A national railway's overhaul workshops need a hydraulic self-centring two-jaw vise for their machining centres. They finish brake and valve parts in short batches, and lose time finding the centre of every blank again. They buy by open tender, about 300 a year. Each workshop must be able to check the figures below on delivery, and to get wearing seals from any supplier, in standard housings.

The vise stands in coolant and chips for two shifts a day. The machine supplies mineral oil through two lines, holds the pressure with its own check valve, and has purge air at 0.5 to 1 bar. Operators grease the vise with a hand gun, with the top jaws left on. Each workshop adds its own inventory number.

The maker is a small workholding machine shop. It has no foundry or forge, and one fitter builds each vise alone.

| Need | Target or limit |
|---|---|
| Clamping force | 5,907 N per jaw at 60 bar |
| Stroke and speed | 13.5 mm per jaw, 25 mm/s |
| Workpiece, held three times over | 60 kg dry, 40 kg oily |
| Centre of grip | repeats within 0.03 mm in all |
| Life | one million clampings |
| Oil pressure; temperature | 12 to 60 bar; 5 to 60 °C |
| Size, open, without top jaws and hoses | 220 × 115 × 120 mm high |
| Mass | 11 kg |
| Fixture plate | M8 from above or M12 from below on 114 × 84 mm, the 114 along the jaws; two 8 mm pins 116 mm apart along the jaws |
| Oil | G1/8 hoses, or plate outlets 50 mm apart along the jaws, 41 mm to one side of centre |
| Top jaws | 16 mm key, 3 mm high; two M10 at 22 mm, or two M6 from the outer end, 29 mm apart and 7 mm below the seat |

## Design

**One pull for two jaws**

The force has to reach both jaws equally, and the centre may wander by only 0.03 mm in all. I see two load cases. In the usual one both jaws grip and share the pull. In the bad one a blank lies off centre, one jaw meets it first, and that jaw takes everything.

One choice is a cylinder for each jaw, tied together by racks and a pinion. At 60 bar each needs a bore of about 40 mm, and two side by side fit the width. But the centre then depends on two gear meshes, and 0.02 to 0.04 mm of backlash in each can use up the allowance. I choose one upright piston that pulls a wedge down. Two slanted T hooks on the wedge draw both jaws in, so the centring rests on one solid piece.

The hook angle trades force against height. I take friction of 0.15, for poor grease, and 0.1 where I look for the highest load on a part. At 45° from the piston's axis, the bore I settle on below gives 5.2 kN a jaw, which is too little. At 30° the piston needs 23.4 mm of stroke instead of 16.1. The extra 7.3 mm counts twice, once in the cylinder and once in the room under the wedge, and the vise grows to about 124 mm against a limit of 120. At 40° the stroke is 16.1 mm, and 16.1 × tan 40° = 13.5 mm at the jaw.

The rod is 25 mm. A 63 mm bore gives 15.8 kN closing and 5.8 kN a jaw, just short. A 66 mm bore gives 6 × π/4 × (66² − 25²) = 17.6 kN. Each jaw then gets 8.79 × (1/tan 48.5° − 0.15) = 6.45 kN. I allow some 7 per cent for the seals and the wedge's guides, which leaves about 6.0 kN. Opening force is 20.5 kN.

**Keeping the wedge in the middle**

Each hook ends in a leg that slides on a ground way in the body. The ways are 104 mm apart. An ordinary ground fit with 0.04 mm of play would let the centre move 0.04 mm, so each wedge is ground to its own body's measured ways, with 0.01 to 0.02 mm of play. If one jaw bears alone, its leg takes 17.6/tan 45.7° = 17 kN on a face about 23 × 10 mm, roughly 75 to 80 MPa on hardened, greased steel.

The hook lips and the jaws' ribs are both 7 mm thick. Contact is smallest with the jaws closed: 12.2 kN on two strips of 3.8 × 18 mm, or about 90 MPa. Wedge, jaws, body and guide plates are 16MnCr5, case-hardened where they slide. The hook roots have a 1.5 mm radius and the rib roots are drilled to a 2 mm radius.

The hook also pulls the jaw down. With the jaws closed it bears about 71 mm above the base and 22 mm from the centre. A grip of 7.7 kN at the jaw face, 106 mm up, moves the floor reaction out to 22 + 7.7 × 35/8.8 = 53 mm, still under the foot. So the gripping jaw stays pressed on its channel. The plates above take load when the work is gripped high on tall top jaws, and when the wedge pushes the jaws open.

A T slot cut in a solid body would save twelve screws. But the wedge's legs reach out under the jaws and cannot pass through them, so each jaw must come down its hook at a slant, and a solid slot would not let it in. The channel is therefore open on top, and two 15 mm guide plates close it. The jaw heads overhang them, so the plates slide in from the sides against dowel pins.

**Oil below, coolant above**

Cylinder and body could be one block, but then the honed bore would go through carburising and distort. I make the cylinder block of pre-hardened 42CrMo4, honed and never hardened again. A collar round the bore centres it in the body. Four M8 screws at 35 N m give about 35/(0.2 × 0.008) = 22 kN each, 88 kN together, against at most 27 kN of oil force inside the collar's O-ring.

The piston is turned from 42CrMo4, with an induction-hardened rod. Its rim is 0.5 mm under the bore, so only a fabric guide ring and the seal touch the wall. Piston seal, rod seal and wiper are bought. Rod seal and wiper have ISO housings; the piston seal's groove has the same section, but 66 mm is not a preferred bore. One M10 at 70 N m holds the wedge on the rod with about 35 kN, twice the closing force.

Both hose ports lie in one side. One feeds the rod side through the body. The other goes down across the joint and through a slanted drilling to a gallery at the cylinder's floor. At 25 mm/s on the jaws the opening side needs 6.1 l/min, which is about 8 m/s in the 4 mm ways: brisk, but the ways are short. An M5 port under each feed meets the plate outlets, and a sunk screw on a bonded seal shuts it until it is wanted.

Coolant will get in, so I give it a way out. The rod rises through a bridge 7 mm above two wells. These empty through the windows in which the legs run, into two pockets in the block, and out through open M5 drains. Purge air leaves the same way, and round the jaws. A 6 mm cover of C45 closes the middle, and two scrapers of 2 mm NBR cord under it wipe the jaws. A nipple in each jaw's outer end feeds hook, leg, foot and guide plates, with the jaws open and the top jaws on. There are no electrics and no cables.

With no castings or forgings to hand, the steel pieces are all cut from bar and plate. Using the full 115 mm of width would add about 1.2 kg to block and body, for nothing that the jaws need, so I stay at 102.

**One pair of hands**

The fitter stands the piston on two bench pins, fits seal and guide ring, and lowers the body over the rod with its seal and wiper in place. The wedge goes between its ways and is screwed down while the pins hold the piston. Then come jaws, nipples, pins, guide plates, and the cover with its scrapers. Last, the whole is lowered on to the block, whose O-rings lie ready, and is bolted from below. A blank aluminium plate takes the inventory number.

For a new piston seal only the block comes off. For a new rod seal the cover comes off too, the wedge screw is undone, and the piston is drawn out from below. A new wiper goes in from above, so plates, jaws and wedge must come out as well.

**Against the tender's list**

- Force: to be tested. I calculate about 6.0 kN against 5,907 N at friction 0.15, a margin of under 2 per cent, and tall top jaws that load the guide plates add friction. The 63 mm bore and 36° hooks named below raise it to 6.4 kN, a margin of about 8 per cent. With dry hooks it falls short, so greasing is a condition.
- Stroke: met, 13.5 mm. Speed: to be tested.
- Workpiece: met if the force is. 2 × 0.15 × 5,907/3 = 591 N, or 60 kg; at friction 0.1, 40 kg.
- Centre: the fit allows 0.02 mm; to be tested. A blank that resists off centre can spring the leg by an estimated 0.1 to 0.2 mm. Only 0.005 mm is left each way, so the instructions allow only side stops that are sprung to yield below 17 × 0.005/0.2 = 0.4 kN. The leg's true spring is still to be measured, and the limit moves with it; the buyer must also agree to such stops.
- Life: missed where one jaw bears alone; with the load shared, to be tested. I estimate up to 550 MPa in the wedge with the load shared, against about 850 that the case endures. One jaw bearing alone near the closed end may reach 1,100 at the hook's root, which the case does not endure at every clamping. A broken hook frees the part, so lip and root radius must grow until one jaw alone stays under 850. The 36° hooks named below travel 13.5/tan 36° = 18.6 mm and overlap the ribs less when closed, which raises both stresses; the sizes have to be worked out for them.
- Oil pressure: at 60 bar the block's 7.5 mm floor sees 0.75 × 6 × (34/7.5)² = 92 MPa, against about 650 at yield. The body's 2 mm lip under the rod seal, which helps to stop the piston's 20.5 kN, must be worked out before release, and thickened if too weak. Smooth motion at 12 bar to be tested. Temperature: to be tested on the seals.
- Size: met, 197.2 × 103.8 × 109 mm over jaws, port plugs and tenons, and 114 mm high with the 36° hooks, within 220 × 115 × 120.
- Mass: met. I specify 9.7 kg, the sum of the volumes, and 5 mm more height adds about 0.5, which makes 10.2 against 11; the first vise goes on the scales.
- Seals from any supplier: met for rod seal, wiper, scrapers and O-rings; missed for the piston seal, since few will stock the 66 mm size that the force calls for at 40°. A 63 mm bore with 36° hooks must replace it: 7.88 × (1/tan 44.5° − 0.15) = 6.8 kN, 6.4 after losses, for 5 mm more height. The scrapers are 38 mm lengths of stock cord, since a shape of my own, cut from sheet, would tie the workshops to one maker.
- Fixture plate: met, M8 or M12 on 114 × 84 mm, and 8 mm holes 116 mm apart.
- Hoses and plate outlets: met, G1/8 ports, and base ports 50 mm apart, 41 mm off centre. For plate feed the user adds two O-rings and two steel port plugs.
- Top jaws: met, a 16 × 3 mm tenon, M10 at 22 mm, and clearance holes for M6 screws 29 mm apart, 7 mm below the seat.
- Greasing and assembly by one fitter: met, as described above; the hours for 300 a year have yet to be timed.
- Coolant and chips: to be tested; if the 4.2 mm drains clog, they must be widened.
- Checks on delivery: gauges, scales, a load cell and a timed film of the stroke show all but life and temperature. For these a test report must go with the vise, and is still to be made.

Two weak spots stay open until the buyer has answered on them. The wedge does not lock itself, so the grip depends on the machine's check valve. A hose burst beyond it would free the part under the cutter. The vise's instructions therefore make two things a condition of use: a pilot-operated check valve on the fixture plate, outside the vise's 115 mm, with only steel pipe or drillings between the two, and a pressure switch that stops the machine when line pressure falls. And a spare wedge must be ground to its body, so workshops cannot simply swap one.

The model below has neither the 63 mm bore with 36° hooks nor the larger hook lips and roots yet, and release waits for both, and for the lip under the rod seal to be worked out.

design.py (build123d, millimetres) builds the pieces and their assembly, and ends with product, the parts list, where each made piece names the folder of its shop programs. Its other words: bodies: what moves as one, the first standing still; joins: how the copies of a body hold; joints: a tree, each at 0 in the pose drawn; flexible: thin and springy; stops: copies that meet at the end of a range; couples: gears, screws, belts and cables; order: each copy with the way it comes from, and how far; show: about six seconds of the product at work; stands: false if it is held, hung or bolted down; mounted: what a wall, door or bench holds; in_place: wound, tied or threaded where it sits; yearly: how many are made in a year; spec: the ratings, loads, sizes and flows of such a product; drives: what moves each axis; tools: tool points with their payload.

FILE: design.py
"""The piston pulls the wedge down between two ground ways in the body, and its two hooks draw the jaws in. In each piece X
runs along the jaws and the ports face -Y; the whole vise stands turned a quarter, with its jaws along Y and its ports toward +X."""

from math import cos, hypot, pi, radians, sin, tan

from build123d import *


# Ratings
PRESSURE_BAR = 60
JAW_NEWTONS = 5907
JAW_STROKE = 13.5
HOOK_ANGLE = 40  # from the piston's axis
SLOPE = tan(radians(HOOK_ANGLE))
PISTON_STROKE = round(JAW_STROKE / SLOPE, 1)

# Common
WIDTH = 102
EDGE = 0.5  # broken edges and lead-ins
PLAY = 0.04  # of the ground fits
POINT = 140  # carbide drills
PITCH = {5: 0.8, 6: 1, 8: 1.25, 10: 1.5, 12: 1.75}
CORE = {5: 4.2, 6: 5, 8: 6.8, 10: 8.5, 12: 10.2}
CAP_HEAD = {5: 8.5, 8: 13, 10: 16}  # ISO 4762, class 12.9
CAP_KEY = {5: 4, 8: 6, 10: 8}
ROOT_R = 0.5  # inside corners of hardened pieces
SEAL_DEPTH, SEAL_GROOVE_W = 3.75, 3.2  # housings of piston seal and rod seal, ISO 7425
SEAL_SQUEEZE, SEAL_W = 0.65, 2.6
M8_CLEAR, M8_SINK_D = 9, 14.5
DOWEL_D, DOWEL_L = 6, 12  # ISO 2338 m6, pushed into H7 holes and captive there

# Cylinder block
BLOCK_L, BLOCK_H, BLOCK_CORNER = 138, 33, 10
BORE, FLOOR, BORE_LEAD, LEAD_ANGLE = 66, 7.5, 1.5, 30
GALLERY_D, GALLERY_H = 68, 3  # oil gallery and run-out for the hone
COLLAR_D, COLLAR_H = 76, 5.8
MOUNT_THREAD = 18  # a hole runs through under each flute: it passes an M8 bolt from above, or takes an M12 from below
LOCATE_X, LOCATE_D, LOCATE_DEPTH, LOCATE_DRILL = 116, 8, 10, 12  # two 8 H7 in the base
TIE_X, TIE_Y, TIE_SINK, TIE_THREAD, TIE_DRILL = 78, 66, 9, 14, 17  # four M8 from below
CLOCK_AT, CLOCK_DEPTH = (54, 24), 6  # dowel between block and body
CLOCK_SLOT_DEPTH, CLOCK_FLOAT = 6.5, 0.5  # its slot in the body points at the bore, so that the collar alone centres
HOLLOW_X, HOLLOW_L, HOLLOW_W, HOLLOW_R, HOLLOW_DEPTH = 53, 20, 30, 6.5, 17  # two pockets that catch what runs down past the wedge
DRAIN_X, DRAIN_Z, DRAIN_L, DRAIN_THREAD = 47.5, 17.5, 40, 7  # each drains at its floor, through an open M5 port in the far side

# Oil and air ways
PORT_X, PORT_Z = 25, 9
PORT_D, PORT_PITCH, PORT_CORE, PORT_THREAD, PORT_DRILL = 9.73, 0.907, 8.8, 9, 13  # G1/8 port, ISO 1179-1
WAY_D = 4
FEED_Y, RISER_Y, CLOSE_Y = -41, -40, -20  # the risers meet the ports behind their threads
FEEDS = [(-PORT_X, FEED_Y), (PORT_X, FEED_Y)]  # closing, opening
RISERS = [(-PORT_X, RISER_Y), (PORT_X, RISER_Y), (-PORT_X, CLOSE_Y)]
SLANT_ANGLE, SLANT_L = 32, 27.5  # down to the gallery
BASE_SEAT_D, BASE_THREAD = 14.2, 16  # an M5 port under each feed for hose-free supply, with a seat for an O-ring 10.82 x 1.78
BLANK_SINK_D, BLANK_SINK, BLANK_L = 9.5, 6.5, 8  # until then a sunk screw shuts it on a bonded seal
WASHER_BORE, WASHER_D, WASHER_T = 5.7, 9, 1  # that seal
RING_BORE, RING_CORD, SEAT_D, SEAT_DEPTH = 9.25, 1.78, 12.8, 1.35  # passage O-rings
AIR_Y, AIR_Z, AIR_SPOT_D, AIR_SPOT, AIR_THREAD = -25, 12, 11, 1.5, 9  # M5 purge inlet
AIR_X, AIR_UP_Y, AIR_GROOVE_W, AIR_GROOVE_DEPTH = -52, -22, 5, 2
SEATS = [*FEEDS, (AIR_X, (AIR_Y + AIR_UP_Y) / 2)]

# Body
BODY_L, BODY_H, BODY_CORNER = 174, 43.5, 15
LEDGE_H, UPPER_W = 18, 88
LEDGE_BREAK, LEDGE_ASIDE, LEDGE_RUNOUT = 1.2, 1.5, 3  # the broken corner of a ledge is part of a vee that runs beside it
LEDGE_VEE = LEDGE_BREAK + LEDGE_ASIDE
UPPER_CORNER = BODY_CORNER - (WIDTH - UPPER_W) / 2
BEVEL_H, BEVEL_ANGLE = 8, 30
BEVEL_L = BEVEL_H / tan(radians(BEVEL_ANGLE))
CHANNEL_W, CHANNEL_H = 50, 14
CHANNEL_Z = BODY_H - CHANNEL_H
RELIEF_H, RELIEF_DEPTH = 1.5, 0.5  # run-out for the wheel at the foot of the channel's walls
FLUTE_X, FLUTE_Y, FLUTE_D, FLUTE_BREAK = 114, 84, 15, 1.5
FLUTE_SEAT = 7  # for the heads of the user's four M8 mounting bolts
GUIDE_L = 104  # between the two ground ways that centre the wedge and take its side load
WINDOW_L, WINDOW_W = 9, 33  # each way is the outer wall of a window right through the floor
WINDOW_X = (GUIDE_L - WINDOW_L) / 2
POCKET_L, POCKET_W, POCKET_R = 100, 25.3, 5.5  # room for the wedge
BRIDGE_L, BRIDGE_Z, WELL_Z = 38, 18.5, 11.5  # the rod comes up through a bridge between two wells, which empty through the windows
RECESS_H = 6
GLAND_D, GLAND_H, GLAND_LEAD, GLAND_CORD = 79.1, 2.8, 1, 2  # cylinder O-ring
ROD_D, ROD_BORE, ROD_ROOM_D = 25, 25.4, 30  # only seal and wiper touch the rod
ROD_GROOVE_D, ROD_GROOVE_Z = ROD_D + 2 * SEAL_DEPTH, 8
WIPER_D, WIPER_W, WIPER_MOUTH, WIPER_Z, WIPER_SQUEEZE = 31, 4, 27.5, 13, 0.4  # ISO 6195 C housing

# Guide plates
PLATE_T, PLATE_GAP = 15, 34.4
PLATE_PITCH, PLATE_END_X, PLATE_SCREW_Y, PLATE_SINK = 28.5, 74, 32, 9  # four screws between the flutes, one beyond each
PLATE_THREAD, PLATE_DRILL = 17, 20
PLATE_SCREW_XS = [-PLATE_END_X, *[(k - 1.5) * PLATE_PITCH for k in range(4)], PLATE_END_X]
PIN_X, PIN_Y, PIN_PROUD = 31, 36, 3  # a plate slides in under the jaw heads against two pins
PIN_SLOT_W, PIN_SLOT_DEPTH = DOWEL_D + 0.2, 3.5
PIN_SLOT_END = PIN_Y - (PIN_SLOT_W - DOWEL_D) / 2
LAND_Y, LAND_GROOVE_X, LAND_GROOVE_L, LAND_GROOVE_W = 21, 48, 60, 3  # grease grooves over the jaws' feet

# Jaws
OVER_JAWS, JAW_FACE_Z = 197.2, 106
JAW_L = 84  # its cheeks reach in on both sides of the wedge
FOOT_W, FOOT_H = CHANNEL_W - PLAY, CHANNEL_H - PLAY
NECK_W, BACK_H = PLATE_GAP - 0.2, PLATE_T + CHANNEL_H - 0.1  # grease seals the gap beside the neck
HEAD_L, HEAD_H, JAW_CORNER, HEAD_CORNER = 42.5, 14, 3, 1.5
JAW_H = JAW_FACE_Z - BLOCK_H - CHANNEL_Z
TENON_W, TENON_H = 16, 3  # h7
TENON_RELIEF_W, TENON_RELIEF_DEPTH = 2.7, 0.4  # run-out for the wheel at each root, so that a top jaw seats flat
TOP_PITCH, TOP_THREAD, TOP_DRILL = 22, 16, 19.5  # two M10
TOP_XS = [-(HEAD_L + side * TOP_PITCH) / 2 for side in (-1, 1)]
END_PITCH, END_D, END_SINK_D = 29, 6.6, 11  # for M6 cap screws
END_SINK = 14
END_Z = JAW_H - HEAD_H / 2
NIPPLE_Z, NIPPLE_SINK_D, NIPPLE_SINK = 12, 19, 11
NIPPLE_THREAD, GREASE_L = 8, 61
BRANCH_X, BRANCH_D, GREASE_GROOVE_W, GREASE_GROOVE_DEPTH = -28, 3, 4, 0.8
SLOT_ROOT_D, SLOT_CORNER_R = 4, 1  # the ribs' roots are drilled along the slope
MOUTH_H, MOUTH_R, MOUTH_CHAMFER = 1.5, 2.5, 0.8  # leads the hook into the T slot and blunts the ribs' lower ends

# Wedge; HOOK_BACK and HOOK_FRONT are measured square to the slope from the middle of its seat on the rod
WAY_PLAY = 0.015  # 0.01 to 0.02: the legs are ground to the body's measured ways, since this fit sets the centre of the grip
WEDGE_L, WEDGE_T, WEDGE_H = GUIDE_L - WAY_PLAY, 25, 23.5
HOOK_BACK, HOOK_T, HOOK_NECK, HOOK_GROOVE = 34, 7, 12, 7.5
HOOK_FRONT = HOOK_BACK - HOOK_T
HOOK_ROOT_R, HOOK_CHAMFER, HOOK_END_Z = 1.5, 1, -8.5
HOOK_LEAD = 0.8  # blunts a hook's upper edge, where the jaw is threaded on
HOOK_SIDE, RIB_CLEAR, RIB_SIDE = 0.25, 0.5, 0.2  # room beside the hook and round the jaw's ribs
LEG_T, LEG_H, LEG_LEAD = 8, 20.5, 1.5  # each hook ends in a leg, which slides on its way over the whole stroke
ARCH_L, ARCH_H, ARCH_R = 44, 8, 5.5  # the underside between the legs
PILOT_D, PILOT_H, PILOT_SINK, PILOT_LEAD = 14, 1.8, 2, 0.4  # a pilot on the rod centres it in a recess under the wedge
WEDGE_HOLE, WEDGE_SINK_D, WEDGE_SINK = 10.5, 16.5, 10
LIP_HOLE_D, LIP_HOLE_Y, LIP_HOLE_Z = 2, 9.5, 17.5  # grease passes from a hook's back through both lips, where the ribs always bear
LEG_GROOVE_R, LEG_GROOVE_Z = 12.5, -13  # and runs down the leg

# Piston
PISTON_D, PAD_D, LOW_PAD_H, PAD_H = BORE - 0.5, 36, 0.5, 1  # only the guide ring and the seal touch the bore
PISTON_H = BLOCK_H + RECESS_H - FLOOR - PISTON_STROKE
BAND_GROOVE_D, BAND_GROOVE_W = BORE - 3, 5.6  # for the guide ring
BAND_D, BAND_W, BAND_GAP = BORE - 2 * PLAY, 5.5, 2
SEAL_GROOVE_D = BORE - 2 * SEAL_DEPTH
PISTON_LAND = (PISTON_H - LOW_PAD_H - PAD_H - BAND_GROOVE_W - SEAL_GROOVE_W) / 3
BAND_Z = LOW_PAD_H + PISTON_LAND
SEAL_Z = BAND_Z + BAND_GROOVE_W + PISTON_LAND
ROD_L, ROD_THREAD, ROD_DRILL = 32.5, 22, 26
ROD_LEAD, ROD_LEAD_L = 1.2, 3  # passes seal and wiper once, and stays above them at work
HOLD_X, HOLD_D, HOLD_DEPTH = 23, 6, 5  # two holes for the pins that hold it while the wedge screw is tightened

# Cover
COVER_L, COVER_W, COVER_T, COVER_BEVEL_H, COVER_BEVEL_ANGLE = 70, 60, 6, 5.5, 30
COVER_BEVEL_L = COVER_BEVEL_H * tan(radians(COVER_BEVEL_ANGLE))
COVER_CORNER_X, COVER_CORNER_Y, NOTCH_D, NOTCH_R = 3.5, 9, 15, 2
COVER_SCREW_X, COVER_SCREW_Y, COVER_HOLE, COVER_SINK_D = 50, 47, 5.5, 11.2
COVER_THREAD, COVER_DRILL = 8, 10
SCRAPER_X, SCRAPER_L, SCRAPER_D = 31.5, 38, 2  # cord, across a jaw's back and on to both plates
SCRAPER_GROOVE_L, SCRAPER_GROOVE_W, SCRAPER_GROOVE_DEPTH = 40, 2.5, 1.7  # squeezed 0.2 on the jaw
HEADROOM_L, HEADROOM_W, HEADROOM_R, HEADROOM_H = 57, 36, 5.5, 4  # the raised wedge stands in it

# Nameplate and shipping plugs
LABEL_L, LABEL_H, LABEL_R, LABEL_T, LABEL_Z = 26, 14.5, 6, 0.5, 32.5
PLUG_D, PLUG_RIM, PLUG_L, PLUG_MOUTH, PLUG_HOLLOW = 16.5, 1.8, 7, 10.5, 7.5

# Levels above the base, with the jaws open
JAW_Z = BLOCK_H + CHANNEL_Z
PLATE_Z = BLOCK_H + BODY_H
COVER_Z = PLATE_Z + PLATE_T
PISTON_Z = FLOOR + PISTON_STROKE
ROD_TOP = PISTON_H + ROD_L
WEDGE_Z = PISTON_Z + ROD_TOP

# The jaw's slanted T slot, square to the slope from the lower edge of its outer end
SLOT_SHIFT = (WEDGE_Z - JAW_Z) * sin(radians(HOOK_ANGLE)) - OVER_JAWS / 2 * cos(radians(HOOK_ANGLE))
SLOT_FLOOR = SLOT_SHIFT + HOOK_BACK + PLAY / 2
RIB_BACK = SLOT_SHIFT + HOOK_FRONT - PLAY / 2
RIB_FRONT = SLOT_SHIFT + HOOK_FRONT - HOOK_GROOVE + RIB_CLEAR
SLOT_W, SLOT_NECK = WEDGE_T + 2 * HOOK_SIDE, HOOK_NECK + 2 * (HOOK_ROOT_R + RIB_SIDE)
SLOT_ROOT_Y = WEDGE_T / 2 - HOOK_CHAMFER

LOW = (Align.CENTER, Align.CENTER, Align.MIN)
HIGH = (Align.CENTER, Align.CENTER, Align.MAX)
FLIP = Rot(180, 0, 0)


def four(pitch_x, pitch_y):
    return [(sx * pitch_x / 2, sy * pitch_y / 2) for sx, sy in ((-1, -1), (1, -1), (1, 1), (-1, 1))]


def underside(points, z=0):
    """Places for holes that are drilled upward."""
    return [Pos(x, y, z) * FLIP for x, y in points]


def level(points, z):
    return [Pos(x, y, z) for x, y in points]


def slope_x(distance, z):
    """Where a face of the hook's slope lies at height z."""
    return distance / cos(radians(HOOK_ANGLE)) - z * SLOPE


def across_slope(distance, z):
    """A plane square to the slope through that point: its X runs across the vise, its Y toward the centre, its Z up the slope."""
    return Plane((slope_x(distance, z), 0, z), x_dir=(0, 1, 0), z_dir=(-SLOPE, 0, 1))


def turned(*profile):
    """A solid of revolution about Z from (radius, z) corners."""
    with BuildPart() as part:
        with BuildSketch(Plane.XZ):
            Polygon(*profile, align=None)
        revolve(axis=Axis.Z)
    return part.part


def drilled(d, depth, wide=None, wide_depth=0, point=POINT):
    """A drilled hole down from z = 0 with its point; its mouth may be wider (a thread, a reamed seat)."""
    mouth = [(wide / 2, 0), (wide / 2, -wide_depth), (d / 2, -wide_depth)] if wide else [(d / 2, 0)]
    return turned((0, 0), *mouth, (d / 2, -depth), (0, -depth - d / 2 / tan(radians(point / 2))))


def tapped(size, thread, depth):
    return drilled(CORE[size], depth, size, thread)


def reamed(d, seat, depth):
    return drilled(d - 0.2, depth, d, seat)


def pocket(outline, depth):
    """A milled pocket down from z = 0, with a radius round its floor."""
    with BuildPart() as room:
        extrude(outline, -depth)
        fillet(room.edges().group_by(Axis.Z)[0], ROOT_R)
    return room.part


def octagon(length, width, corner_x, corner_y):
    x, y = length / 2, width / 2
    half = [(x - corner_x, -y), (x, corner_y - y), (x, y - corner_y), (x - corner_x, y)]
    return half + [(-a, -b) for a, b in half]


def block_outline():
    with BuildSketch() as outline:
        Polygon(*octagon(BLOCK_L, WIDTH, BLOCK_CORNER, BLOCK_CORNER), align=None)
    return outline.sketch


def ledge_outline():
    with BuildSketch() as outline:
        Polygon(*octagon(BODY_L, WIDTH, BODY_CORNER, BODY_CORNER), align=None)
    return outline.sketch


def upper_outline():
    """The body above its ledges, with the four flutes; the guide plates follow it."""
    with BuildSketch() as outline:
        Polygon(*octagon(BODY_L, UPPER_W, UPPER_CORNER, UPPER_CORNER), align=None)
        with Locations(*four(FLUTE_X, FLUTE_Y)):
            Circle(FLUTE_D / 2, mode=Mode.SUBTRACT)
        fillet([v for v in outline.vertices() if abs(abs(v.X) - FLUTE_X / 2) < FLUTE_D / 2 and abs(abs(v.Y) - UPPER_W / 2) < 1e-6], FLUTE_BREAK)
    return outline.sketch


def hollows():
    with BuildSketch() as outline:
        with Locations((-HOLLOW_X, 0), (HOLLOW_X, 0)):
            RectangleRounded(HOLLOW_L, HOLLOW_W, HOLLOW_R)
    return outline.sketch


def windows():
    with BuildSketch() as outline:
        with Locations((-WINDOW_X, 0), (WINDOW_X, 0)):
            SlotOverall(WINDOW_W, WINDOW_L, rotation=90)
    return outline.sketch


def wedge_room():
    with BuildSketch() as outline:
        RectangleRounded(POCKET_L, POCKET_W, POCKET_R)
    return outline.sketch


def wells():
    with BuildSketch() as outline:
        with GridLocations((POCKET_L + BRIDGE_L) / 2, 0, 2, 1):
            RectangleRounded((POCKET_L - BRIDGE_L) / 2, POCKET_W, POCKET_R)
    return outline.sketch


def clock_slot():
    with BuildSketch() as outline:
        SlotCenterPoint(CLOCK_AT, Vector(CLOCK_AT) + Vector(CLOCK_AT).normalized() * CLOCK_FLOAT, DOWEL_D + PLAY)
    return outline.sketch


def plate_outline(stock=0):
    """With stock, its inner edge stands out by so much."""
    upper = upper_outline()
    with BuildSketch() as outline:
        add(upper)
        with Locations((0, PLATE_GAP / 2 - stock)):
            Rectangle(2 * BODY_L, WIDTH, align=(Align.CENTER, Align.MIN), mode=Mode.INTERSECT)
    return outline.sketch


def cover_outline():
    with BuildSketch() as outline:
        Polygon(*octagon(COVER_L, COVER_W, COVER_CORNER_X, COVER_CORNER_Y), align=None)
        with Locations(*four(PLATE_PITCH, 2 * PLATE_SCREW_Y)):
            Circle(NOTCH_D / 2, mode=Mode.SUBTRACT)
        fillet([v for v in outline.vertices() if abs(v.X) < (PLATE_PITCH + NOTCH_D) / 2 and abs(abs(v.Y) - COVER_W / 2) < 1e-6], NOTCH_R)
    return outline.sketch


def jaw_outline(length, inner_corner):
    y = FOOT_W / 2
    half = [(-length, inner_corner - y), (inner_corner - length, -y), (-JAW_CORNER, -y), (0, JAW_CORNER - y)]
    with BuildSketch() as outline:
        Polygon(*half, *[(a, -b) for a, b in reversed(half)], align=None)
    return outline.sketch


def slot_mouth():
    with BuildSketch() as outline:
        with Locations((slope_x((RIB_BACK + SLOT_FLOOR) / 2, MOUTH_H), 0)):
            RectangleRounded(slope_x(SLOT_FLOOR - RIB_BACK, 0), SLOT_W, MOUTH_R)
    return outline.sketch


def wedge_outline(stock=0, seat_stock=0):
    """With stock, hook backs, legs and seat stand out by so much for grinding."""
    end, back, inner = WEDGE_L / 2 + stock, HOOK_BACK + stock, WEDGE_L / 2 - LEG_T
    arch = [(ARCH_L / 2, -seat_stock), (inner, -ARCH_H)]
    half = [*arch, (inner, -LEG_H), (end - LEG_LEAD * tan(radians(LEAD_ANGLE)), -LEG_H), (end, LEG_LEAD - LEG_H),
            (end, (slope_x(back, 0) - end) / SLOPE), (slope_x(back, WEDGE_H), WEDGE_H)]
    with BuildSketch() as outline:
        Polygon(*half, *[(-x, z) for x, z in reversed(half)], align=None)
        fillet([v for v in outline.vertices() if any(hypot(abs(v.X) - x, v.Y - z) < 1e-6 for x, z in arch)], ARCH_R)
    return outline.sketch


def hook_grease_groove():
    """On a hook's back, X down the slope from the holes through the lips: a tee that runs out at the leg."""
    with BuildSketch() as outline:
        SlotCenterToCenter(2 * LIP_HOLE_Y, LIP_HOLE_D, rotation=90)
        Rectangle(LIP_HOLE_Z + LEG_H, LIP_HOLE_D, align=(Align.MIN, Align.CENTER))
    return outline.sketch


def slope_band(front, back, height):
    """The strip between two faces of the hook's slope, in the XZ plane."""
    return [(slope_x(front, -1), -1), (slope_x(back, -1), -1), (slope_x(back, height + 1), height + 1), (slope_x(front, height + 1), height + 1)]


def slanted_way():
    """Mouth and direction of the drilling from the opening feed to the gallery."""
    x, y = FEEDS[1]
    lean = sin(radians(SLANT_ANGLE)) / hypot(x, y)
    return Vector(x, y, BLOCK_H - SEAT_DEPTH), Vector(-x * lean, -y * lean, -cos(radians(SLANT_ANGLE)))


def ledge_break_line(sx, sy):
    """Start and end of the vee on one corner of a ledge; it runs out short of the wall."""
    start = Vector(sx * (BODY_L / 2 - BODY_CORNER), sy * WIDTH / 2, LEDGE_H)
    wall = Vector(sx * (BODY_L / 2 - UPPER_CORNER), sy * UPPER_W / 2, LEDGE_H)
    shift = Vector(sx, sy).normalized() * LEDGE_ASIDE - (wall - start).normalized() * LEDGE_RUNOUT
    return start + shift, wall + shift


AIR_GROOVE_END = (-WINDOW_X, (WINDOW_L - WINDOW_W) / 2)
PIN_DEPTH = DOWEL_L - PIN_PROUD
PLATE_HOLES = [(x, side * PLATE_SCREW_Y) for side in (-1, 1) for x in PLATE_SCREW_XS]


def make_block():
    mouth, way = slanted_way()
    with BuildPart() as block:
        extrude(block_outline(), BLOCK_H)
        chamfer(block.edges().filter_by(Plane.XY), EDGE)
        with Locations((0, 0, BLOCK_H)):
            Cylinder((COLLAR_D - PLAY) / 2, COLLAR_H, align=LOW)
        chamfer(block.edges().group_by(Axis.Z)[-1], EDGE)
        top, mouth_r = BLOCK_H + COLLAR_H, BORE / 2 + BORE_LEAD * tan(radians(LEAD_ANGLE))
        add(turned((0, FLOOR), (GALLERY_D / 2, FLOOR), (GALLERY_D / 2, FLOOR + GALLERY_H), (BORE / 2, FLOOR + GALLERY_H),
                   (BORE / 2, top - BORE_LEAD), (mouth_r, top), (0, top)), mode=Mode.SUBTRACT)
        # joint face
        extrude(Pos(0, 0, BLOCK_H) * hollows(), -HOLLOW_DEPTH, mode=Mode.SUBTRACT)
        with Locations(*[Plane((x, WIDTH / 2, DRAIN_Z), z_dir=(0, 1, 0)) for x in (-DRAIN_X, DRAIN_X)]):
            add(tapped(5, DRAIN_THREAD, DRAIN_L), mode=Mode.SUBTRACT)
        with Locations(*level([CLOCK_AT], BLOCK_H)):
            add(reamed(DOWEL_D, CLOCK_DEPTH, CLOCK_DEPTH + 1), mode=Mode.SUBTRACT)
        with Locations(*level(SEATS, BLOCK_H)):
            Cylinder(SEAT_D / 2, SEAT_DEPTH, align=HIGH, mode=Mode.SUBTRACT)
        with Locations(Plane(mouth - way, z_dir=-way)):
            add(drilled(WAY_D, SLANT_L + 1, point=118), mode=Mode.SUBTRACT)
        # base
        with Locations(*underside(four(FLUTE_X, FLUTE_Y))):
            add(tapped(12, MOUNT_THREAD, BLOCK_H), mode=Mode.SUBTRACT)
        with Locations(*underside([(-LOCATE_X / 2, 0), (LOCATE_X / 2, 0)])):
            add(reamed(LOCATE_D, LOCATE_DEPTH, LOCATE_DRILL), mode=Mode.SUBTRACT)
        with Locations(*underside(four(TIE_X, TIE_Y))):
            CounterBoreHole(M8_CLEAR / 2, M8_SINK_D / 2, TIE_SINK)
        with Locations(*underside(FEEDS)):
            add(tapped(5, BASE_THREAD, BLOCK_H), mode=Mode.SUBTRACT)
            Cylinder(BLANK_SINK_D / 2, BLANK_SINK, align=HIGH, mode=Mode.SUBTRACT)
            Cylinder(BASE_SEAT_D / 2, SEAT_DEPTH, align=HIGH, mode=Mode.SUBTRACT)
        # purge air
        with Locations(Plane((-BLOCK_L / 2, AIR_Y, AIR_Z), z_dir=(-1, 0, 0))):
            add(tapped(5, AIR_THREAD, BLOCK_L / 2 + AIR_X + WAY_D), mode=Mode.SUBTRACT)
            Cylinder(AIR_SPOT_D / 2, AIR_SPOT, align=HIGH, mode=Mode.SUBTRACT)
        with Locations((AIR_X, AIR_Y, BLOCK_H)):
            add(drilled(WAY_D, BLOCK_H - AIR_Z), mode=Mode.SUBTRACT)
    return block.part


def make_body():
    with BuildPart() as body:
        extrude(ledge_outline(), LEDGE_H)
        extrude(upper_outline(), BODY_H)
        chamfer(body.edges().group_by(Axis.Z)[-1], EDGE)
        chamfer(body.edges().group_by(Axis.Z)[0].filter_by(Axis.X), EDGE)
        with BuildSketch(Plane.XZ):
            Polygon((BODY_L / 2 - BEVEL_L, 0), (BODY_L / 2, 0), (BODY_L / 2, BEVEL_H), align=None)
            mirror(about=Plane.YZ)
        extrude(amount=WIDTH, both=True, mode=Mode.SUBTRACT)
        for sx, sy in four(2, 2):
            start, end = ledge_break_line(sx, sy)
            with BuildSketch(Plane(start, x_dir=(0, 0, 1), z_dir=end - start)):
                Polygon((0, -LEDGE_VEE), (0, LEDGE_VEE), (-LEDGE_VEE, 0), align=None)
            extrude(amount=(end - start).length, dir=end - start, mode=Mode.SUBTRACT)
            with Locations(end):
                Cone(0, LEDGE_VEE, LEDGE_VEE, align=HIGH, mode=Mode.SUBTRACT)
        # jaw channel, the wedge's ways and room, and the purge air's groove
        with Locations((0, 0, CHANNEL_Z)):
            Box(BODY_L, CHANNEL_W, CHANNEL_H, align=LOW, mode=Mode.SUBTRACT)
            Box(BODY_L, CHANNEL_W + 2 * RELIEF_DEPTH, RELIEF_H, align=LOW, mode=Mode.SUBTRACT)
        extrude(windows(), CHANNEL_Z, mode=Mode.SUBTRACT)
        chamfer(body.edges(Select.LAST).group_by(Axis.Z)[-1], EDGE)
        with Locations((0, 0, CHANNEL_Z)):
            add(pocket(wedge_room(), CHANNEL_Z - BRIDGE_Z), mode=Mode.SUBTRACT)
            add(pocket(wells(), CHANNEL_Z - WELL_Z), mode=Mode.SUBTRACT)
            add(pocket(Face(Wire.make_circle(ROD_ROOM_D / 2)), CHANNEL_Z - BRIDGE_Z), mode=Mode.SUBTRACT)
        with BuildSketch(Plane.XY.offset(CHANNEL_Z)):
            SlotCenterPoint((Vector(AIR_X, AIR_UP_Y) + Vector(AIR_GROOVE_END)) / 2, AIR_GROOVE_END, AIR_GROOVE_W)
        extrude(amount=-AIR_GROOVE_DEPTH, mode=Mode.SUBTRACT)
        # gland, recess for the collar, rod bore, and the grooves of seal and wiper
        rod, mouth_r = ROD_BORE / 2, GLAND_D / 2 + GLAND_LEAD * tan(radians(LEAD_ANGLE))
        seal_top, wiper_top = ROD_GROOVE_Z + SEAL_GROOVE_W, WIPER_Z + WIPER_W
        add(turned((0, 0), (mouth_r, 0), (GLAND_D / 2, GLAND_LEAD), (GLAND_D / 2, GLAND_H), (COLLAR_D / 2, GLAND_H), (COLLAR_D / 2, RECESS_H),
                   (rod + EDGE, RECESS_H), (rod, RECESS_H + EDGE), (rod, ROD_GROOVE_Z), (ROD_GROOVE_D / 2, ROD_GROOVE_Z),
                   (ROD_GROOVE_D / 2, seal_top), (rod, seal_top), (rod, WIPER_Z), (WIPER_D / 2, WIPER_Z), (WIPER_D / 2, wiper_top),
                   (WIPER_MOUTH / 2, wiper_top), (WIPER_MOUTH / 2, BRIDGE_Z), (0, BRIDGE_Z)), mode=Mode.SUBTRACT)
        # mounting holes, screws and dowels
        with Locations(*level(four(FLUTE_X, FLUTE_Y), LEDGE_H)):
            CounterBoreHole(M8_CLEAR / 2, FLUTE_D / 2, LEDGE_H - FLUTE_SEAT, LEDGE_H)
        with Locations(*level(PLATE_HOLES, BODY_H)):
            add(tapped(8, PLATE_THREAD, PLATE_DRILL), mode=Mode.SUBTRACT)
        with Locations(*level(four(2 * PIN_X, 2 * PIN_Y), BODY_H)):
            add(reamed(DOWEL_D, PIN_DEPTH, PIN_DEPTH + 1), mode=Mode.SUBTRACT)
        with Locations(*underside(four(TIE_X, TIE_Y))):
            add(tapped(8, TIE_THREAD, TIE_DRILL), mode=Mode.SUBTRACT)
        extrude(clock_slot(), CLOCK_SLOT_DEPTH, mode=Mode.SUBTRACT)
        # ports and passages
        with Locations(*[Plane((x, -WIDTH / 2, PORT_Z), z_dir=(0, -1, 0)) for x, _ in FEEDS]):
            add(drilled(PORT_CORE, PORT_DRILL, PORT_D, PORT_THREAD), mode=Mode.SUBTRACT)
        with Locations(Plane((-PORT_X, -WIDTH / 2, PORT_Z), z_dir=(0, -1, 0))):
            add(drilled(WAY_D, WIDTH / 2 + CLOSE_Y + WAY_D / 2 + 1), mode=Mode.SUBTRACT)
        with Locations(*underside(RISERS)):
            add(drilled(WAY_D, PORT_Z), mode=Mode.SUBTRACT)
        with Locations(*underside([(AIR_X, AIR_UP_Y)])):
            Hole(WAY_D / 2, CHANNEL_Z)
    return body.part


def make_guide_plate():
    with BuildPart() as plate:
        extrude(plate_outline(), PLATE_T)
        wiped = plate.edges().group_by(Axis.Z)[-1].sort_by(Axis.Y)[0]  # stays square under the scrapers
        chamfer([e for e in plate.edges().filter_by(Plane.XY) if e != wiped], EDGE)
        with Locations(*[(x, PLATE_SCREW_Y, PLATE_T) for x in PLATE_SCREW_XS]):
            CounterBoreHole(M8_CLEAR / 2, M8_SINK_D / 2, PLATE_SINK)
        with Locations(*level(four(COVER_SCREW_X, COVER_SCREW_Y)[2:], PLATE_T)):
            add(tapped(5, COVER_THREAD, COVER_DRILL), mode=Mode.SUBTRACT)
        with BuildSketch():
            for x in (-PIN_X, PIN_X):
                SlotCenterPoint((x, PLATE_GAP / 2), (x, PIN_SLOT_END), PIN_SLOT_W)
        extrude(amount=PIN_SLOT_DEPTH, mode=Mode.SUBTRACT)
        fillet([e for e in plate.edges(Select.LAST).group_by(Axis.Z)[-1] if e.center().Y > PLATE_GAP / 2 + EDGE], ROOT_R)
        with BuildSketch():
            with Locations((-LAND_GROOVE_X, LAND_Y), (LAND_GROOVE_X, LAND_Y)):
                SlotOverall(LAND_GROOVE_L, LAND_GROOVE_W)
        extrude(amount=GREASE_GROOVE_DEPTH, mode=Mode.SUBTRACT)
    return plate.part


def make_jaw():
    """Its origin is the middle of the outer end's lower edge; it reaches inward along -X."""
    head_z = JAW_H - HEAD_H
    with BuildPart() as jaw:
        extrude(jaw_outline(JAW_L, HEAD_CORNER), FOOT_H)
        chamfer(jaw.edges().group_by(Axis.Z)[0], EDGE)
        with BuildSketch(Plane.XZ):
            Polygon((0, FOOT_H), (0, head_z), (-HEAD_L, head_z), (-HEAD_L, BACK_H), (-JAW_L, BACK_H), (-JAW_L, FOOT_H), align=None)
        extrude(amount=NECK_W / 2, both=True)
        extrude(Pos(0, 0, head_z) * jaw_outline(HEAD_L, HEAD_CORNER), HEAD_H)
        with Locations((0, 0, JAW_H)):
            Box(HEAD_L, TENON_W, TENON_H, align=(Align.MAX, Align.CENTER, Align.MIN))
        chamfer(jaw.edges().group_by(Axis.Z)[-1], EDGE)
        with Locations(*[(0, side * (TENON_W + TENON_RELIEF_W) / 2, JAW_H) for side in (-1, 1)]):
            Box(HEAD_L, TENON_RELIEF_W, TENON_RELIEF_DEPTH, align=(Align.MAX, Align.CENTER, Align.MAX), mode=Mode.SUBTRACT)
        # slanted T slot: its mouth, and room for the wedge's core, its neck and its hook
        extrude(slot_mouth(), MOUTH_H, mode=Mode.SUBTRACT)
        chamfer(jaw.edges(Select.LAST).group_by(Axis.Z)[0], MOUTH_CHAMFER)
        for front, back, width in ((SLOT_SHIFT - HOOK_BACK, RIB_FRONT, SLOT_W), (RIB_FRONT, RIB_BACK, SLOT_NECK)):
            with BuildSketch(Plane.XZ):
                Polygon(*slope_band(front, back, BACK_H), align=None)
            extrude(amount=width / 2, both=True, mode=Mode.SUBTRACT)
        with BuildSketch(across_slope(RIB_BACK, 0)) as slot:
            with Locations((0, -SLOT_ROOT_D / 2)):
                Rectangle(SLOT_W, SLOT_FLOOR - RIB_BACK - SLOT_ROOT_D / 2, align=(Align.CENTER, Align.MAX))
                fillet(slot.vertices().group_by(Axis.Y)[0], SLOT_CORNER_R)
                SlotCenterToCenter(2 * SLOT_ROOT_Y, SLOT_ROOT_D)
        extrude(amount=JAW_L, both=True, mode=Mode.SUBTRACT)
        with Locations(*[(x, 0, JAW_H + TENON_H) for x in TOP_XS]):
            add(tapped(10, TOP_THREAD, TOP_DRILL), mode=Mode.SUBTRACT)
        with Locations(*[Plane((0, side * END_PITCH / 2, END_Z), z_dir=(1, 0, 0)) for side in (-1, 1)]):
            CounterBoreHole(END_D / 2, END_SINK_D / 2, END_SINK, HEAD_L)
        # grease: nipple, way to the hook, branch to a groove under the foot, and risers from its ends to the lands under the plates
        with Locations(Plane((0, 0, NIPPLE_Z), z_dir=(1, 0, 0))):
            add(tapped(6, NIPPLE_SINK + NIPPLE_THREAD, GREASE_L), mode=Mode.SUBTRACT)
            Cylinder(NIPPLE_SINK_D / 2, NIPPLE_SINK, align=HIGH, mode=Mode.SUBTRACT)
        chamfer(jaw.edges().filter_by(GeomType.CIRCLE).filter_by(lambda e: e.is_closed).group_by(Axis.X)[-1], EDGE)
        with Locations(*underside([(BRANCH_X, 0)])):
            add(drilled(BRANCH_D, NIPPLE_Z), mode=Mode.SUBTRACT)
        with BuildSketch():
            SlotCenterPoint((BRANCH_X, 0), (BRANCH_X, LAND_Y), GREASE_GROOVE_W)
        extrude(amount=GREASE_GROOVE_DEPTH, mode=Mode.SUBTRACT)
        with Locations(*underside([(BRANCH_X, -LAND_Y), (BRANCH_X, LAND_Y)])):
            Hole(BRANCH_D / 2, FOOT_H)
    return jaw.part


def make_wedge():
    both_ends = PolarLocations(0, 2)
    with BuildPart() as grooves:
        with BuildSketch(across_slope(HOOK_FRONT, HOOK_END_Z)):
            with GridLocations(HOOK_NECK + WEDGE_T, 0, 2, 1):
                RectangleRounded(WEDGE_T, HOOK_GROOVE, HOOK_ROOT_R, align=(Align.CENTER, Align.MIN))
        extrude(amount=WEDGE_L)
    with BuildPart() as grease_ways:
        back = Plane((slope_x(HOOK_BACK, LIP_HOLE_Z), 0, LIP_HOLE_Z), x_dir=(SLOPE, 0, -1), z_dir=(1, 0, SLOPE))
        extrude(back * hook_grease_groove(), -GREASE_GROOVE_DEPTH)
        with Locations(back):
            with GridLocations(0, 2 * LIP_HOLE_Y, 1, 2):
                Cylinder(LIP_HOLE_D / 2, HOOK_T + 1, align=HIGH)
        with BuildSketch(Plane.XZ):
            x = WEDGE_L / 2 - GREASE_GROOVE_DEPTH + LEG_GROOVE_R
            SlotCenterPoint((x, 0), (x, LEG_GROOVE_Z), 2 * LEG_GROOVE_R)
        extrude(amount=LIP_HOLE_D / 2, both=True)
    with BuildPart() as wedge:
        extrude(Plane.XZ * wedge_outline(), WEDGE_T / 2, both=True)
        with both_ends:
            add(grooves.part, mode=Mode.SUBTRACT)
        hook_sides = wedge.faces().filter_by(Plane.XZ).filter_by(lambda f: abs(f.center().X) > ARCH_L / 2 and abs(f.center().Y) > HOOK_NECK / 2 + 1)
        chamfer(hook_sides.edges(), HOOK_CHAMFER)
        with Locations(*[(x, y, WEDGE_H) for x, y in four(2 * slope_x(HOOK_FRONT, WEDGE_H), HOOK_NECK + 2 * HOOK_ROOT_R + WEDGE_T)]):
            Box(2 * HOOK_LEAD, WEDGE_T, 2 * HOOK_LEAD / SLOPE, mode=Mode.SUBTRACT)
        with both_ends:
            add(grease_ways.part, mode=Mode.SUBTRACT)
        Cylinder(PILOT_D / 2, PILOT_SINK, align=LOW, mode=Mode.SUBTRACT)
        mouth, root = wedge.edges(Select.LAST).filter_by(GeomType.CIRCLE).sort_by(Axis.Z)
        fillet(root, ROOT_R)
        chamfer(mouth, PILOT_LEAD)
        with Locations((0, 0, WEDGE_H)):
            CounterBoreHole(WEDGE_HOLE / 2, WEDGE_SINK_D / 2, WEDGE_SINK)
        mouth, root = wedge.edges(Select.LAST).filter_by(GeomType.CIRCLE).group_by(Axis.Z)[1].sort_by(SortBy.RADIUS)
        fillet(root, ROOT_R)
        chamfer(mouth, EDGE)  # clears the radius under the screw's head
    return wedge.part


def make_piston():
    rim, rod, pad, pilot = PISTON_D / 2, (ROD_D - PLAY) / 2, PAD_D / 2, (PILOT_D - PLAY) / 2
    back, tip = PISTON_H - PAD_H, ROD_TOP + PILOT_H
    with BuildPart() as piston:
        with BuildSketch(Plane.XZ):
            Polygon((0, 0), (pad, 0), (pad + LOW_PAD_H, LOW_PAD_H), (rim - EDGE, LOW_PAD_H), (rim, LOW_PAD_H + EDGE),
                    (rim, back - EDGE), (rim - EDGE, back), (pad + PAD_H, back), (pad, PISTON_H), (rod, PISTON_H),
                    (rod, ROD_TOP - ROD_LEAD_L), (rod - ROD_LEAD, ROD_TOP), (pilot, ROD_TOP),
                    (pilot, tip - PILOT_LEAD), (pilot - PILOT_LEAD, tip), (0, tip), align=None)
            for d, z, width in ((BAND_GROOVE_D, BAND_Z, BAND_GROOVE_W), (SEAL_GROOVE_D, SEAL_Z, SEAL_GROOVE_W)):
                with Locations((d / 2, z)):
                    Rectangle(rim, width, align=Align.MIN, mode=Mode.SUBTRACT)
        revolve(axis=Axis.Z)
        with Locations((0, 0, tip)):
            add(tapped(10, ROD_THREAD, ROD_DRILL), mode=Mode.SUBTRACT)
        with Locations(*underside([(-HOLD_X, 0), (HOLD_X, 0)], LOW_PAD_H)):
            add(drilled(HOLD_D, HOLD_DEPTH, point=118), mode=Mode.SUBTRACT)
    return piston.part


def make_cover():
    with BuildPart() as cover:
        extrude(cover_outline(), COVER_T)
        with BuildSketch(Plane.XZ):
            Polygon((COVER_L / 2 - COVER_BEVEL_L, COVER_T), (COVER_L / 2, COVER_T - COVER_BEVEL_H), (COVER_L / 2, COVER_T), align=None)
            mirror(about=Plane.YZ)
        extrude(amount=COVER_W, both=True, mode=Mode.SUBTRACT)
        with Locations(*level(four(COVER_SCREW_X, COVER_SCREW_Y), COVER_T)):
            CounterSinkHole(COVER_HOLE / 2, COVER_SINK_D / 2, counter_sink_angle=90)
        with BuildSketch():
            with Locations((-SCRAPER_X, 0), (SCRAPER_X, 0)):
                SlotOverall(SCRAPER_GROOVE_L, SCRAPER_GROOVE_W, rotation=90)
        extrude(amount=SCRAPER_GROOVE_DEPTH, mode=Mode.SUBTRACT)
        with BuildSketch():
            RectangleRounded(HEADROOM_L, HEADROOM_W, HEADROOM_R)
        extrude(amount=HEADROOM_H, mode=Mode.SUBTRACT)
    return cover.part


def make_nameplate():
    with BuildPart() as plate:
        with BuildSketch():
            RectangleRounded(LABEL_L, LABEL_H, LABEL_R)
        extrude(amount=LABEL_T)
    return plate.part


# Bought parts


def socket_screw(profile, top, key, key_depth):
    with BuildPart() as screw:
        add(turned(*profile))
        with BuildSketch(Plane.XY.offset(top)):
            RegularPolygon(key / 2, 6, major_radius=False)
        extrude(amount=-key_depth, mode=Mode.SUBTRACT)
    return screw.part


def make_cap_screw(d, length):
    """ISO 4762."""
    r, head, rim = d / 2, CAP_HEAD[d] / 2, d / 10
    return socket_screw([(0, -length), (r - 0.6, -length), (r, 0.6 - length), (r, 0), (head, 0), (head, d - rim), (head - rim, d), (0, d)], d, CAP_KEY[d], 0.55 * d)


def make_cover_screw():
    """ISO 10642 M5 x 12."""
    return socket_screw([(0, -12), (2, -12), (2.5, -11.5), (2.5, -3.1), (5.6, 0), (0, 0)], 0, 3, 2.2)


def make_bonded_seal():
    """A steel ring with a rubber lip bonded inside, as tightened."""
    return turned((WASHER_BORE / 2, 0), (WASHER_D / 2, 0), (WASHER_D / 2, WASHER_T), (WASHER_BORE / 2, WASHER_T))


def make_dowel():
    with BuildPart() as dowel:
        Cylinder(DOWEL_D / 2, DOWEL_L, align=LOW)
        chamfer(dowel.edges().filter_by(GeomType.CIRCLE), 0.6)
    return dowel.part


def make_o_ring(bore, cord):
    with BuildPart() as ring:
        Torus((bore + cord) / 2, cord / 2)
    return ring.part


def make_seal(groove_d, crown_d):
    """Piston seal or rod seal, as sold: its heel lies in the groove, its crown stands past the running face."""
    heel, lip, half = groove_d / 2, crown_d / 2, SEAL_W / 2
    flank = lip + 0.35 * (heel - lip)
    return turned((heel, -half), (flank, -half), (lip, -half / 3), (lip, half / 3), (flank, half), (heel, half))


def make_wiper():
    """As sold: its heel fills the groove, and its lip leans on the rod, level with the bridge."""
    heel, mouth, lip, top = WIPER_D / 2, WIPER_MOUTH / 2, ROD_D / 2 - WIPER_SQUEEZE, BRIDGE_Z - WIPER_Z
    return turned((ROD_BORE / 2, 0), (heel, 0), (heel, WIPER_W), (mouth, WIPER_W), (ROD_BORE / 2, top), (lip, top), (ROD_BORE / 2, WIPER_W / 2))


def make_scraper():
    """Round cord, cut to length."""
    with BuildPart() as scraper:
        Cylinder(SCRAPER_D / 2, SCRAPER_L, rotation=(90, 0, 0))
    return scraper.part


def make_guide_ring():
    """Guide strip, scarf-cut to length."""
    with BuildPart() as ring:
        Cylinder(BAND_D / 2, BAND_W)
        Hole(BAND_GROOVE_D / 2)
        Box(BAND_D, BAND_GAP, 3 * BAND_W, rotation=(45, 0, 0), align=(Align.MIN, Align.CENTER, Align.CENTER), mode=Mode.SUBTRACT)
    return ring.part


def make_nipple():
    """DIN 71412 A, M6."""
    with BuildPart() as nipple:
        add(turned((0, -5.5), (2.5, -5.5), (3, -5), (3, 3), (2.4, 4), (2.4, 5.5), (3.25, 6.8), (3.25, 7.8), (2.2, 10), (1, 10), (1, 9.4), (0, 9.8)))
        with BuildSketch():
            RegularPolygon(3.5, 6, major_radius=False)
        extrude(amount=3)
    return nipple.part


def make_shipping_plug():
    """Screws into G1/8."""
    with BuildPart() as plug:
        add(turned((0, -PLUG_L), (PORT_D / 2 - EDGE, -PLUG_L), (PORT_D / 2, EDGE - PLUG_L), (PORT_D / 2, 0), (PLUG_D / 2, 0), (PLUG_D / 2, PLUG_RIM),
                   (PLUG_MOUTH / 2, PLUG_RIM), (PLUG_HOLLOW / 2, 0), (PLUG_HOLLOW / 2, 1 - PLUG_L), (0, 1 - PLUG_L)))
        fillet(plug.edges().group_by(Axis.Z)[-1], 0.8)
    return plug.part

STAND = Rot(0, 0, 90)
SIDES = [STAND, STAND * Rot(0, 0, 180)]  # far jaw, near jaw
FRONT = Rot(90, 0, 0)
JAW_AT = Pos(OVER_JAWS / 2, 0, JAW_Z)

if __name__ == "__main__":
    jaw, guide_plate, scraper = make_jaw(), make_guide_plate(), make_scraper()
    plate_screw, cylinder_screw, blanking_screw, cover_screw = make_cap_screw(8, 20), make_cap_screw(8, 35), make_cap_screw(5, BLANK_L), make_cover_screw()
    dowel, bonded_seal, nipple, plug = make_dowel(), make_bonded_seal(), make_nipple(), make_shipping_plug()
    passage_ring = make_o_ring(RING_BORE, RING_CORD)
    assembly = Compound(children=[
        STAND * make_block(),  # Cylinder block-1
        STAND * Pos(0, 0, BLOCK_H) * make_body(),  # Body-1
        *[side * Pos(0, 0, PLATE_Z) * guide_plate for side in SIDES],  # Guide plate
        *[side * JAW_AT * jaw for side in SIDES],  # Jaw
        STAND * Pos(0, 0, WEDGE_Z) * make_wedge(),  # Wedge-1
        STAND * Pos(0, 0, PISTON_Z) * make_piston(),  # Piston-1
        STAND * Pos(0, 0, COVER_Z) * make_cover(),  # Cover-1
        *[side * Pos(SCRAPER_X, 0, COVER_Z + SCRAPER_GROOVE_DEPTH - SCRAPER_D / 2) * scraper for side in SIDES],  # Scraper
        STAND * Pos(0, -UPPER_W / 2, BLOCK_H + LABEL_Z) * FRONT * make_nameplate(),  # Nameplate-1
        STAND * Pos(0, 0, PISTON_Z + SEAL_Z + SEAL_GROOVE_W / 2) * make_seal(SEAL_GROOVE_D, BORE + 2 * SEAL_SQUEEZE),  # Piston seal-1
        STAND * Pos(0, 0, PISTON_Z + BAND_Z + BAND_GROOVE_W / 2) * make_guide_ring(),  # Guide ring-1
        STAND * Pos(0, 0, BLOCK_H + ROD_GROOVE_Z + SEAL_GROOVE_W / 2) * make_seal(ROD_GROOVE_D, ROD_D - 2 * SEAL_SQUEEZE),  # Rod seal-1
        STAND * Pos(0, 0, BLOCK_H + WIPER_Z) * make_wiper(),  # Rod wiper-1
        STAND * Pos(0, 0, BLOCK_H + GLAND_H / 2) * make_o_ring(COLLAR_D, GLAND_CORD),  # Cylinder O-ring-1
        *[STAND * place * passage_ring for place in level(SEATS, BLOCK_H - SEAT_DEPTH + RING_CORD / 2)],  # Passage O-ring
        STAND * Pos(0, 0, WEDGE_Z + WEDGE_H - WEDGE_SINK) * make_cap_screw(10, 30),  # Wedge screw-1
        *[STAND * place * plate_screw for place in level(PLATE_HOLES, COVER_Z - PLATE_SINK)],  # Plate screw
        *[STAND * place * cylinder_screw for place in underside(four(TIE_X, TIE_Y), TIE_SINK)],  # Cylinder screw
        *[STAND * place * cover_screw for place in level(four(COVER_SCREW_X, COVER_SCREW_Y), COVER_Z + COVER_T)],  # Cover screw
        *[STAND * place * dowel for place in level([CLOCK_AT], BLOCK_H - CLOCK_DEPTH) + level(four(2 * PIN_X, 2 * PIN_Y), PLATE_Z - PIN_DEPTH)],  # Dowel
        *[STAND * place * blanking_screw for place in underside(FEEDS, BLANK_SINK - WASHER_T)],  # Blanking screw
        *[STAND * place * bonded_seal for place in underside(FEEDS, BLANK_SINK)],  # Bonded seal
        *[side * JAW_AT * Pos(-NIPPLE_SINK, 0, NIPPLE_Z) * Rot(0, 90, 0) * nipple for side in SIDES],  # Grease nipple
        *[STAND * Pos(x, -WIDTH / 2, BLOCK_H + PORT_Z) * FRONT * plug for x, _ in FEEDS],  # Shipping plug
    ])


def copies(name, count, first=1):
    return [f"{name}-{k}" for k in range(first, count + 1)]


def male(d, pitch, length):
    return [{"male": True, "d": d, "pitch": pitch, "from": [0, 0, 0], "to": [0, 0, -length]}]


CASE_STEEL, BLACK = "case-hardening steel 16MnCr5", "blackened steel"
ALLOY_STEEL = "alloy steel 42CrMo4"  # as sold, tempered to about 30 HRC
CLOSING_NEWTONS = round(PRESSURE_BAR / 10 * pi / 4 * (BORE**2 - ROD_D**2))
OPENING_NEWTONS = round(PRESSURE_BAR / 10 * pi / 4 * BORE**2)
UP, DOWN = [0, 0, 1], [0, 0, -1]
RISE = 34  # lifts a jaw off its hook

# Supply: mineral oil, 12 to 60 bar, 102 cm3 a double stroke, through the machine's valves. The near G1/8 port closes, the far one opens.
# The shipping plugs come out for the hoses. The wedge does not lock itself: the machine's check valve holds the clamp, and its guard keeps hands off.
# In case a hose bursts, the user fits a pilot-operated check valve on the fixture plate, and a pressure switch that stops the machine.
# For hose-free feed the user takes out the blanking screws, and fits O-rings to the base and steel plugs, DIN 908 G1/8, in place of the shipping plugs.
# Purge air, 0.5 to 1 bar, enters at the M5 port in the block's end, and leaves round the jaws and through the two drains, which it sweeps.
# Grease goes in with the jaws open: each nipple feeds the foot, the lands under both plates, the hook's back, both ribs and the wedge's way.
# The vise has no electrics, so it has no cables.
# Work is gripped by the user's top jaws on the tenons; the base jaws never meet.
product = {
    "name": "Self-centring hydraulic two-jaw vise",
    "yearly": 300,
    "pieces": {
        "Cylinder block": {"folder": "cylinder_block", "material": ALLOY_STEEL, "finish": BLACK},
        "Body": {"folder": "body", "material": CASE_STEEL, "finish": BLACK},
        "Guide plate": {"folder": "guide_plate", "material": CASE_STEEL, "finish": BLACK},
        "Jaw": {"folder": "jaw", "material": CASE_STEEL, "finish": "ground steel"},
        "Wedge": {"folder": "wedge", "material": CASE_STEEL, "finish": "ground steel"},
        "Piston": {"folder": "piston", "material": ALLOY_STEEL, "finish": "ground steel"},
        "Cover": {"folder": "cover", "material": "steel C45", "finish": BLACK},
        "Scraper": {"bought": "NBR round cord 2 mm, cut to 38 mm", "material": "rubber NBR", "finish": "black rubber", "grams": 0.14},
        "Nameplate": {"folder": "nameplate", "material": "aluminium 5052-H32", "finish": "aluminium"},
        "Piston seal": {"bought": "double-acting polyurethane piston seal for housing 66 x 58.5 x 3.2, 250 bar, mineral oil", "material": "TPU", "finish": "blue rubber", "grams": 2},
        "Guide ring": {"bought": "fabric guide strip 5.5 x 1.5, cut to length for bore 66", "material": "phenolic laminate", "finish": "brown plastic", "grams": 2, "flexible": True},
        "Rod seal": {"bought": "polyurethane rod seal for ISO 7425-2 housing 25 x 32.5 x 3.2, 250 bar, mineral oil", "material": "TPU", "finish": "blue rubber", "grams": 1},
        "Rod wiper": {"bought": "polyurethane rod wiper for ISO 6195 C housing 25 x 31 x 4", "material": "TPU", "finish": "blue rubber", "grams": 1},
        "Cylinder O-ring": {"bought": "ORING 76x2", "material": "rubber NBR"},
        "Passage O-ring": {"bought": "ORING 9.25x1.78", "material": "rubber NBR"},
        "Wedge screw": {"bought": "ISO4762 M10x30", "finish": BLACK},
        "Plate screw": {"bought": "ISO4762 M8x20", "finish": BLACK},
        "Cylinder screw": {"bought": "ISO4762 M8x35", "finish": BLACK},
        "Cover screw": {"bought": "ISO10642 M5x12", "finish": BLACK},
        "Dowel": {"bought": "ISO2338 6x12"},
        "Blanking screw": {"bought": "ISO4762 M5x8", "finish": BLACK},
        "Bonded seal": {"bought": "self-centring bonded seal M5, 5.7 x 9 x 1, steel with NBR lip, 400 bar", "material": "steel", "finish": "zinc steel", "grams": 0.3},
        "Grease nipple": {"bought": "grease nipple DIN 71412 A M6", "material": "steel", "finish": "zinc steel", "grams": 3, "threads": male(6, PITCH[6], 5.5)},
        "Shipping plug": {"bought": "threaded shipping plug G1/8", "material": "LDPE", "finish": "translucent white plastic", "grams": 0.5, "threads": male(PORT_D, PORT_PITCH, PLUG_L)},
    },
    "bodies": {
        "housing": ["Cylinder block-1", "Body-1"],
        "piston": ["Piston-1", "Piston seal-1", "Guide ring-1", "Wedge-1", "Wedge screw-1"],
        "far jaw": ["Jaw-1", "Grease nipple-1"],
        "near jaw": ["Jaw-2", "Grease nipple-2"],
    },
    "joins": [
        ["Wedge screw-1", "Piston-1", "glue"],  # medium thread locker
        ["Nameplate-1", "Body-1", "glue"],
    ],
    "joints": [
        {"name": "piston", "type": "slide", "on": "housing", "moves": "piston", "at": [0, 0, PISTON_Z], "axis": DOWN, "range": [0, PISTON_STROKE]},
        {"name": "far jaw", "type": "slide", "on": "housing", "moves": "far jaw", "at": [0, (OVER_JAWS - JAW_L) / 2, JAW_Z + FOOT_H / 2], "axis": [0, -1, 0], "range": [0, JAW_STROKE]},
        {"name": "near jaw", "type": "slide", "on": "housing", "moves": "near jaw", "at": [0, (JAW_L - OVER_JAWS) / 2, JAW_Z + FOOT_H / 2], "axis": [0, 1, 0], "range": [0, JAW_STROKE]},
    ],
    "stops": [
        {"joint": "piston", "at": 0, "between": ["Piston-1", "Body-1"]},
        {"joint": "piston", "at": PISTON_STROKE, "between": ["Piston-1", "Cylinder block-1"]},
    ],
    # each is a hook that slides in a slanted T slot, and drives both ways
    "couples": [
        {"follows": "far jaw", "drive": "piston", "ratio": SLOPE, "between": ["Jaw-1", "Wedge-1"]},
        {"follows": "near jaw", "drive": "piston", "ratio": SLOPE, "between": ["Jaw-2", "Wedge-1"]},
    ],
    # the cylinder has no overload: rated is its closing force and peak its opening force; the speed is an estimate, set at the machine's throttle
    "drives": [{"joint": "piston", "by": ["Cylinder block-1", "Piston-1"], "rated": CLOSING_NEWTONS, "peak": OPENING_NEWTONS, "speed": 30, "brake": False}],
    "tools": [{"on": name, "at": [0, side * (OVER_JAWS - HEAD_L) / 2, JAW_FACE_Z], "payload_kg": 30} for name, side in (("Jaw-1", 1), ("Jaw-2", -1))],
    "order": [
        {"put": ["Piston-1"]},  # rod up, on the two pins of a bench fixture
        {"put": ["Piston seal-1"], "from": UP, "travel": 45},  # stretched over the rim
        {"put": ["Guide ring-1"], "in_place": "wound"},
        {"group": "body", "steps": [  # seal and wiper are folded into their grooves
            {"put": ["Body-1"]}, {"put": ["Rod seal-1"], "from": DOWN, "travel": 16}, {"put": ["Rod wiper-1"], "from": UP, "travel": 35}]},
        {"put": ["@body"], "from": UP, "travel": 45},  # it comes to rest on the piston, which so stays at its open stop
        {"put": ["Wedge-1"], "from": UP, "travel": 30},  # the ways clock it
        {"put": ["Wedge screw-1"], "from": UP, "travel": 45},  # 70 N m
        {"put": ["Jaw-1"], "path": [[0, -RISE * SLOPE, RISE], [0, 0, 10]]},
        {"put": ["Jaw-2"], "path": [[0, RISE * SLOPE, RISE], [0, 0, 20]]},
        {"put": ["Grease nipple-1"], "from": [0, 1, 0], "travel": 20},
        {"put": ["Grease nipple-2"], "from": [0, -1, 0], "travel": 20},
        {"put": copies("Dowel", 5, 2), "from": UP, "travel": 15},
        {"put": ["Guide plate-1"], "from": [-1, 0, 0], "travel": 40},
        {"put": ["Guide plate-2"], "from": [1, 0, 0], "travel": 40},
        {"put": copies("Plate screw", 12), "from": UP, "travel": 50},  # 35 N m
        {"group": "cover", "steps": [{"put": ["Cover-1"]}, {"put": copies("Scraper", 2), "from": DOWN, "travel": 6}]},  # grease keeps them in until the cover is down
        {"put": ["@cover"], "from": UP, "travel": 25},
        {"put": copies("Cover screw", 4), "from": UP, "travel": 25},  # 5 N m
        {"group": "block", "steps": [
            {"put": ["Cylinder block-1"]},
            {"put": copies("Bonded seal", 2), "from": DOWN, "travel": 12},  # each is captive on its screw
            {"put": copies("Blanking screw", 2), "from": DOWN, "travel": 20},  # 6 N m
            {"put": ["Dowel-1"], "from": UP, "travel": 15},
            {"put": ["Cylinder O-ring-1", *copies("Passage O-ring", 3)], "from": UP, "travel": 12}]},
        {"put": ["@block"], "from": DOWN, "travel": 20},  # the rest is lifted off the fixture and lowered on it
        {"put": copies("Cylinder screw", 4), "from": DOWN, "travel": 50},  # 35 N m
        {"put": ["Nameplate-1", *copies("Shipping plug", 2)], "from": [1, 0, 0], "travel": 15},
    ],
    "stands": False,  # at work it is bolted down through its four flutes, or from below; loose, it stands on its base
    "mounted": ["Cylinder block-1"],
    "show": [
        {"move": {"piston": PISTON_STROKE}, "seconds": 1.5},
        {"move": {"piston": 0}, "seconds": 1.5},
        {"move": {"piston": PISTON_STROKE}, "seconds": 1.5},
        {"move": {"piston": 0}, "seconds": 1.5},
    ],
    "spec": {
        "size": [OVER_JAWS, None, JAW_FACE_Z + TENON_H],
        "grams": 9700,
        # one piston works both jaws, so each is listed with half its force
        "work": [{"drive": "piston", "by": "fluid", "out": jaw, "travel": JAW_STROKE, "newtons": JAW_NEWTONS, "rated": CLOSING_NEWTONS / 2} for jaw in ("far jaw", "near jaw")],
        "loads": [
            {"in": "Cylinder block-1", "bar": PRESSURE_BAR},
            *[{"on": name, "newtons": JAW_NEWTONS, "way": [0, side, 0], "at": [0, side * (OVER_JAWS / 2 - HEAD_L), JAW_FACE_Z]} for name, side in (("Jaw-1", 1), ("Jaw-2", -1))],
        ],
        "mates": [["Body-1", "G1/8"], ["Jaw-1", "M10"], ["Cylinder block-1", "M12"], ["Cylinder block-1", "M5"]],
        "flows": [
            {"of": "oil", "bar": PRESSURE_BAR, "in": [WIDTH / 2 - PORT_THREAD - 1, -PORT_X, BLOCK_H + PORT_Z], "out": [0, PAD_D / 2 + 6, BLOCK_H + RECESS_H - PAD_H / 2], "bore": 3},
            {"of": "oil", "bar": PRESSURE_BAR, "in": [WIDTH / 2 - PORT_THREAD - 1, PORT_X, BLOCK_H + PORT_Z], "out": [0, 0, FLOOR + PISTON_STROKE / 2], "bore": 3},
            {"of": "air", "bar": 1, "in": [-AIR_Y, AIR_THREAD + 1 - BLOCK_L / 2, AIR_Z], "out": [0, -POCKET_L / 4, BLOCK_H + BRIDGE_Z], "bore": 1.5},
            *[{"of": "air", "bar": 1, "in": [0, side * POCKET_L / 4, BLOCK_H + BRIDGE_Z], "out": [DRAIN_THREAD + 1 - WIDTH / 2, side * DRAIN_X, DRAIN_Z], "bore": 3} for side in (-1, 1)],
        ],
    },
}
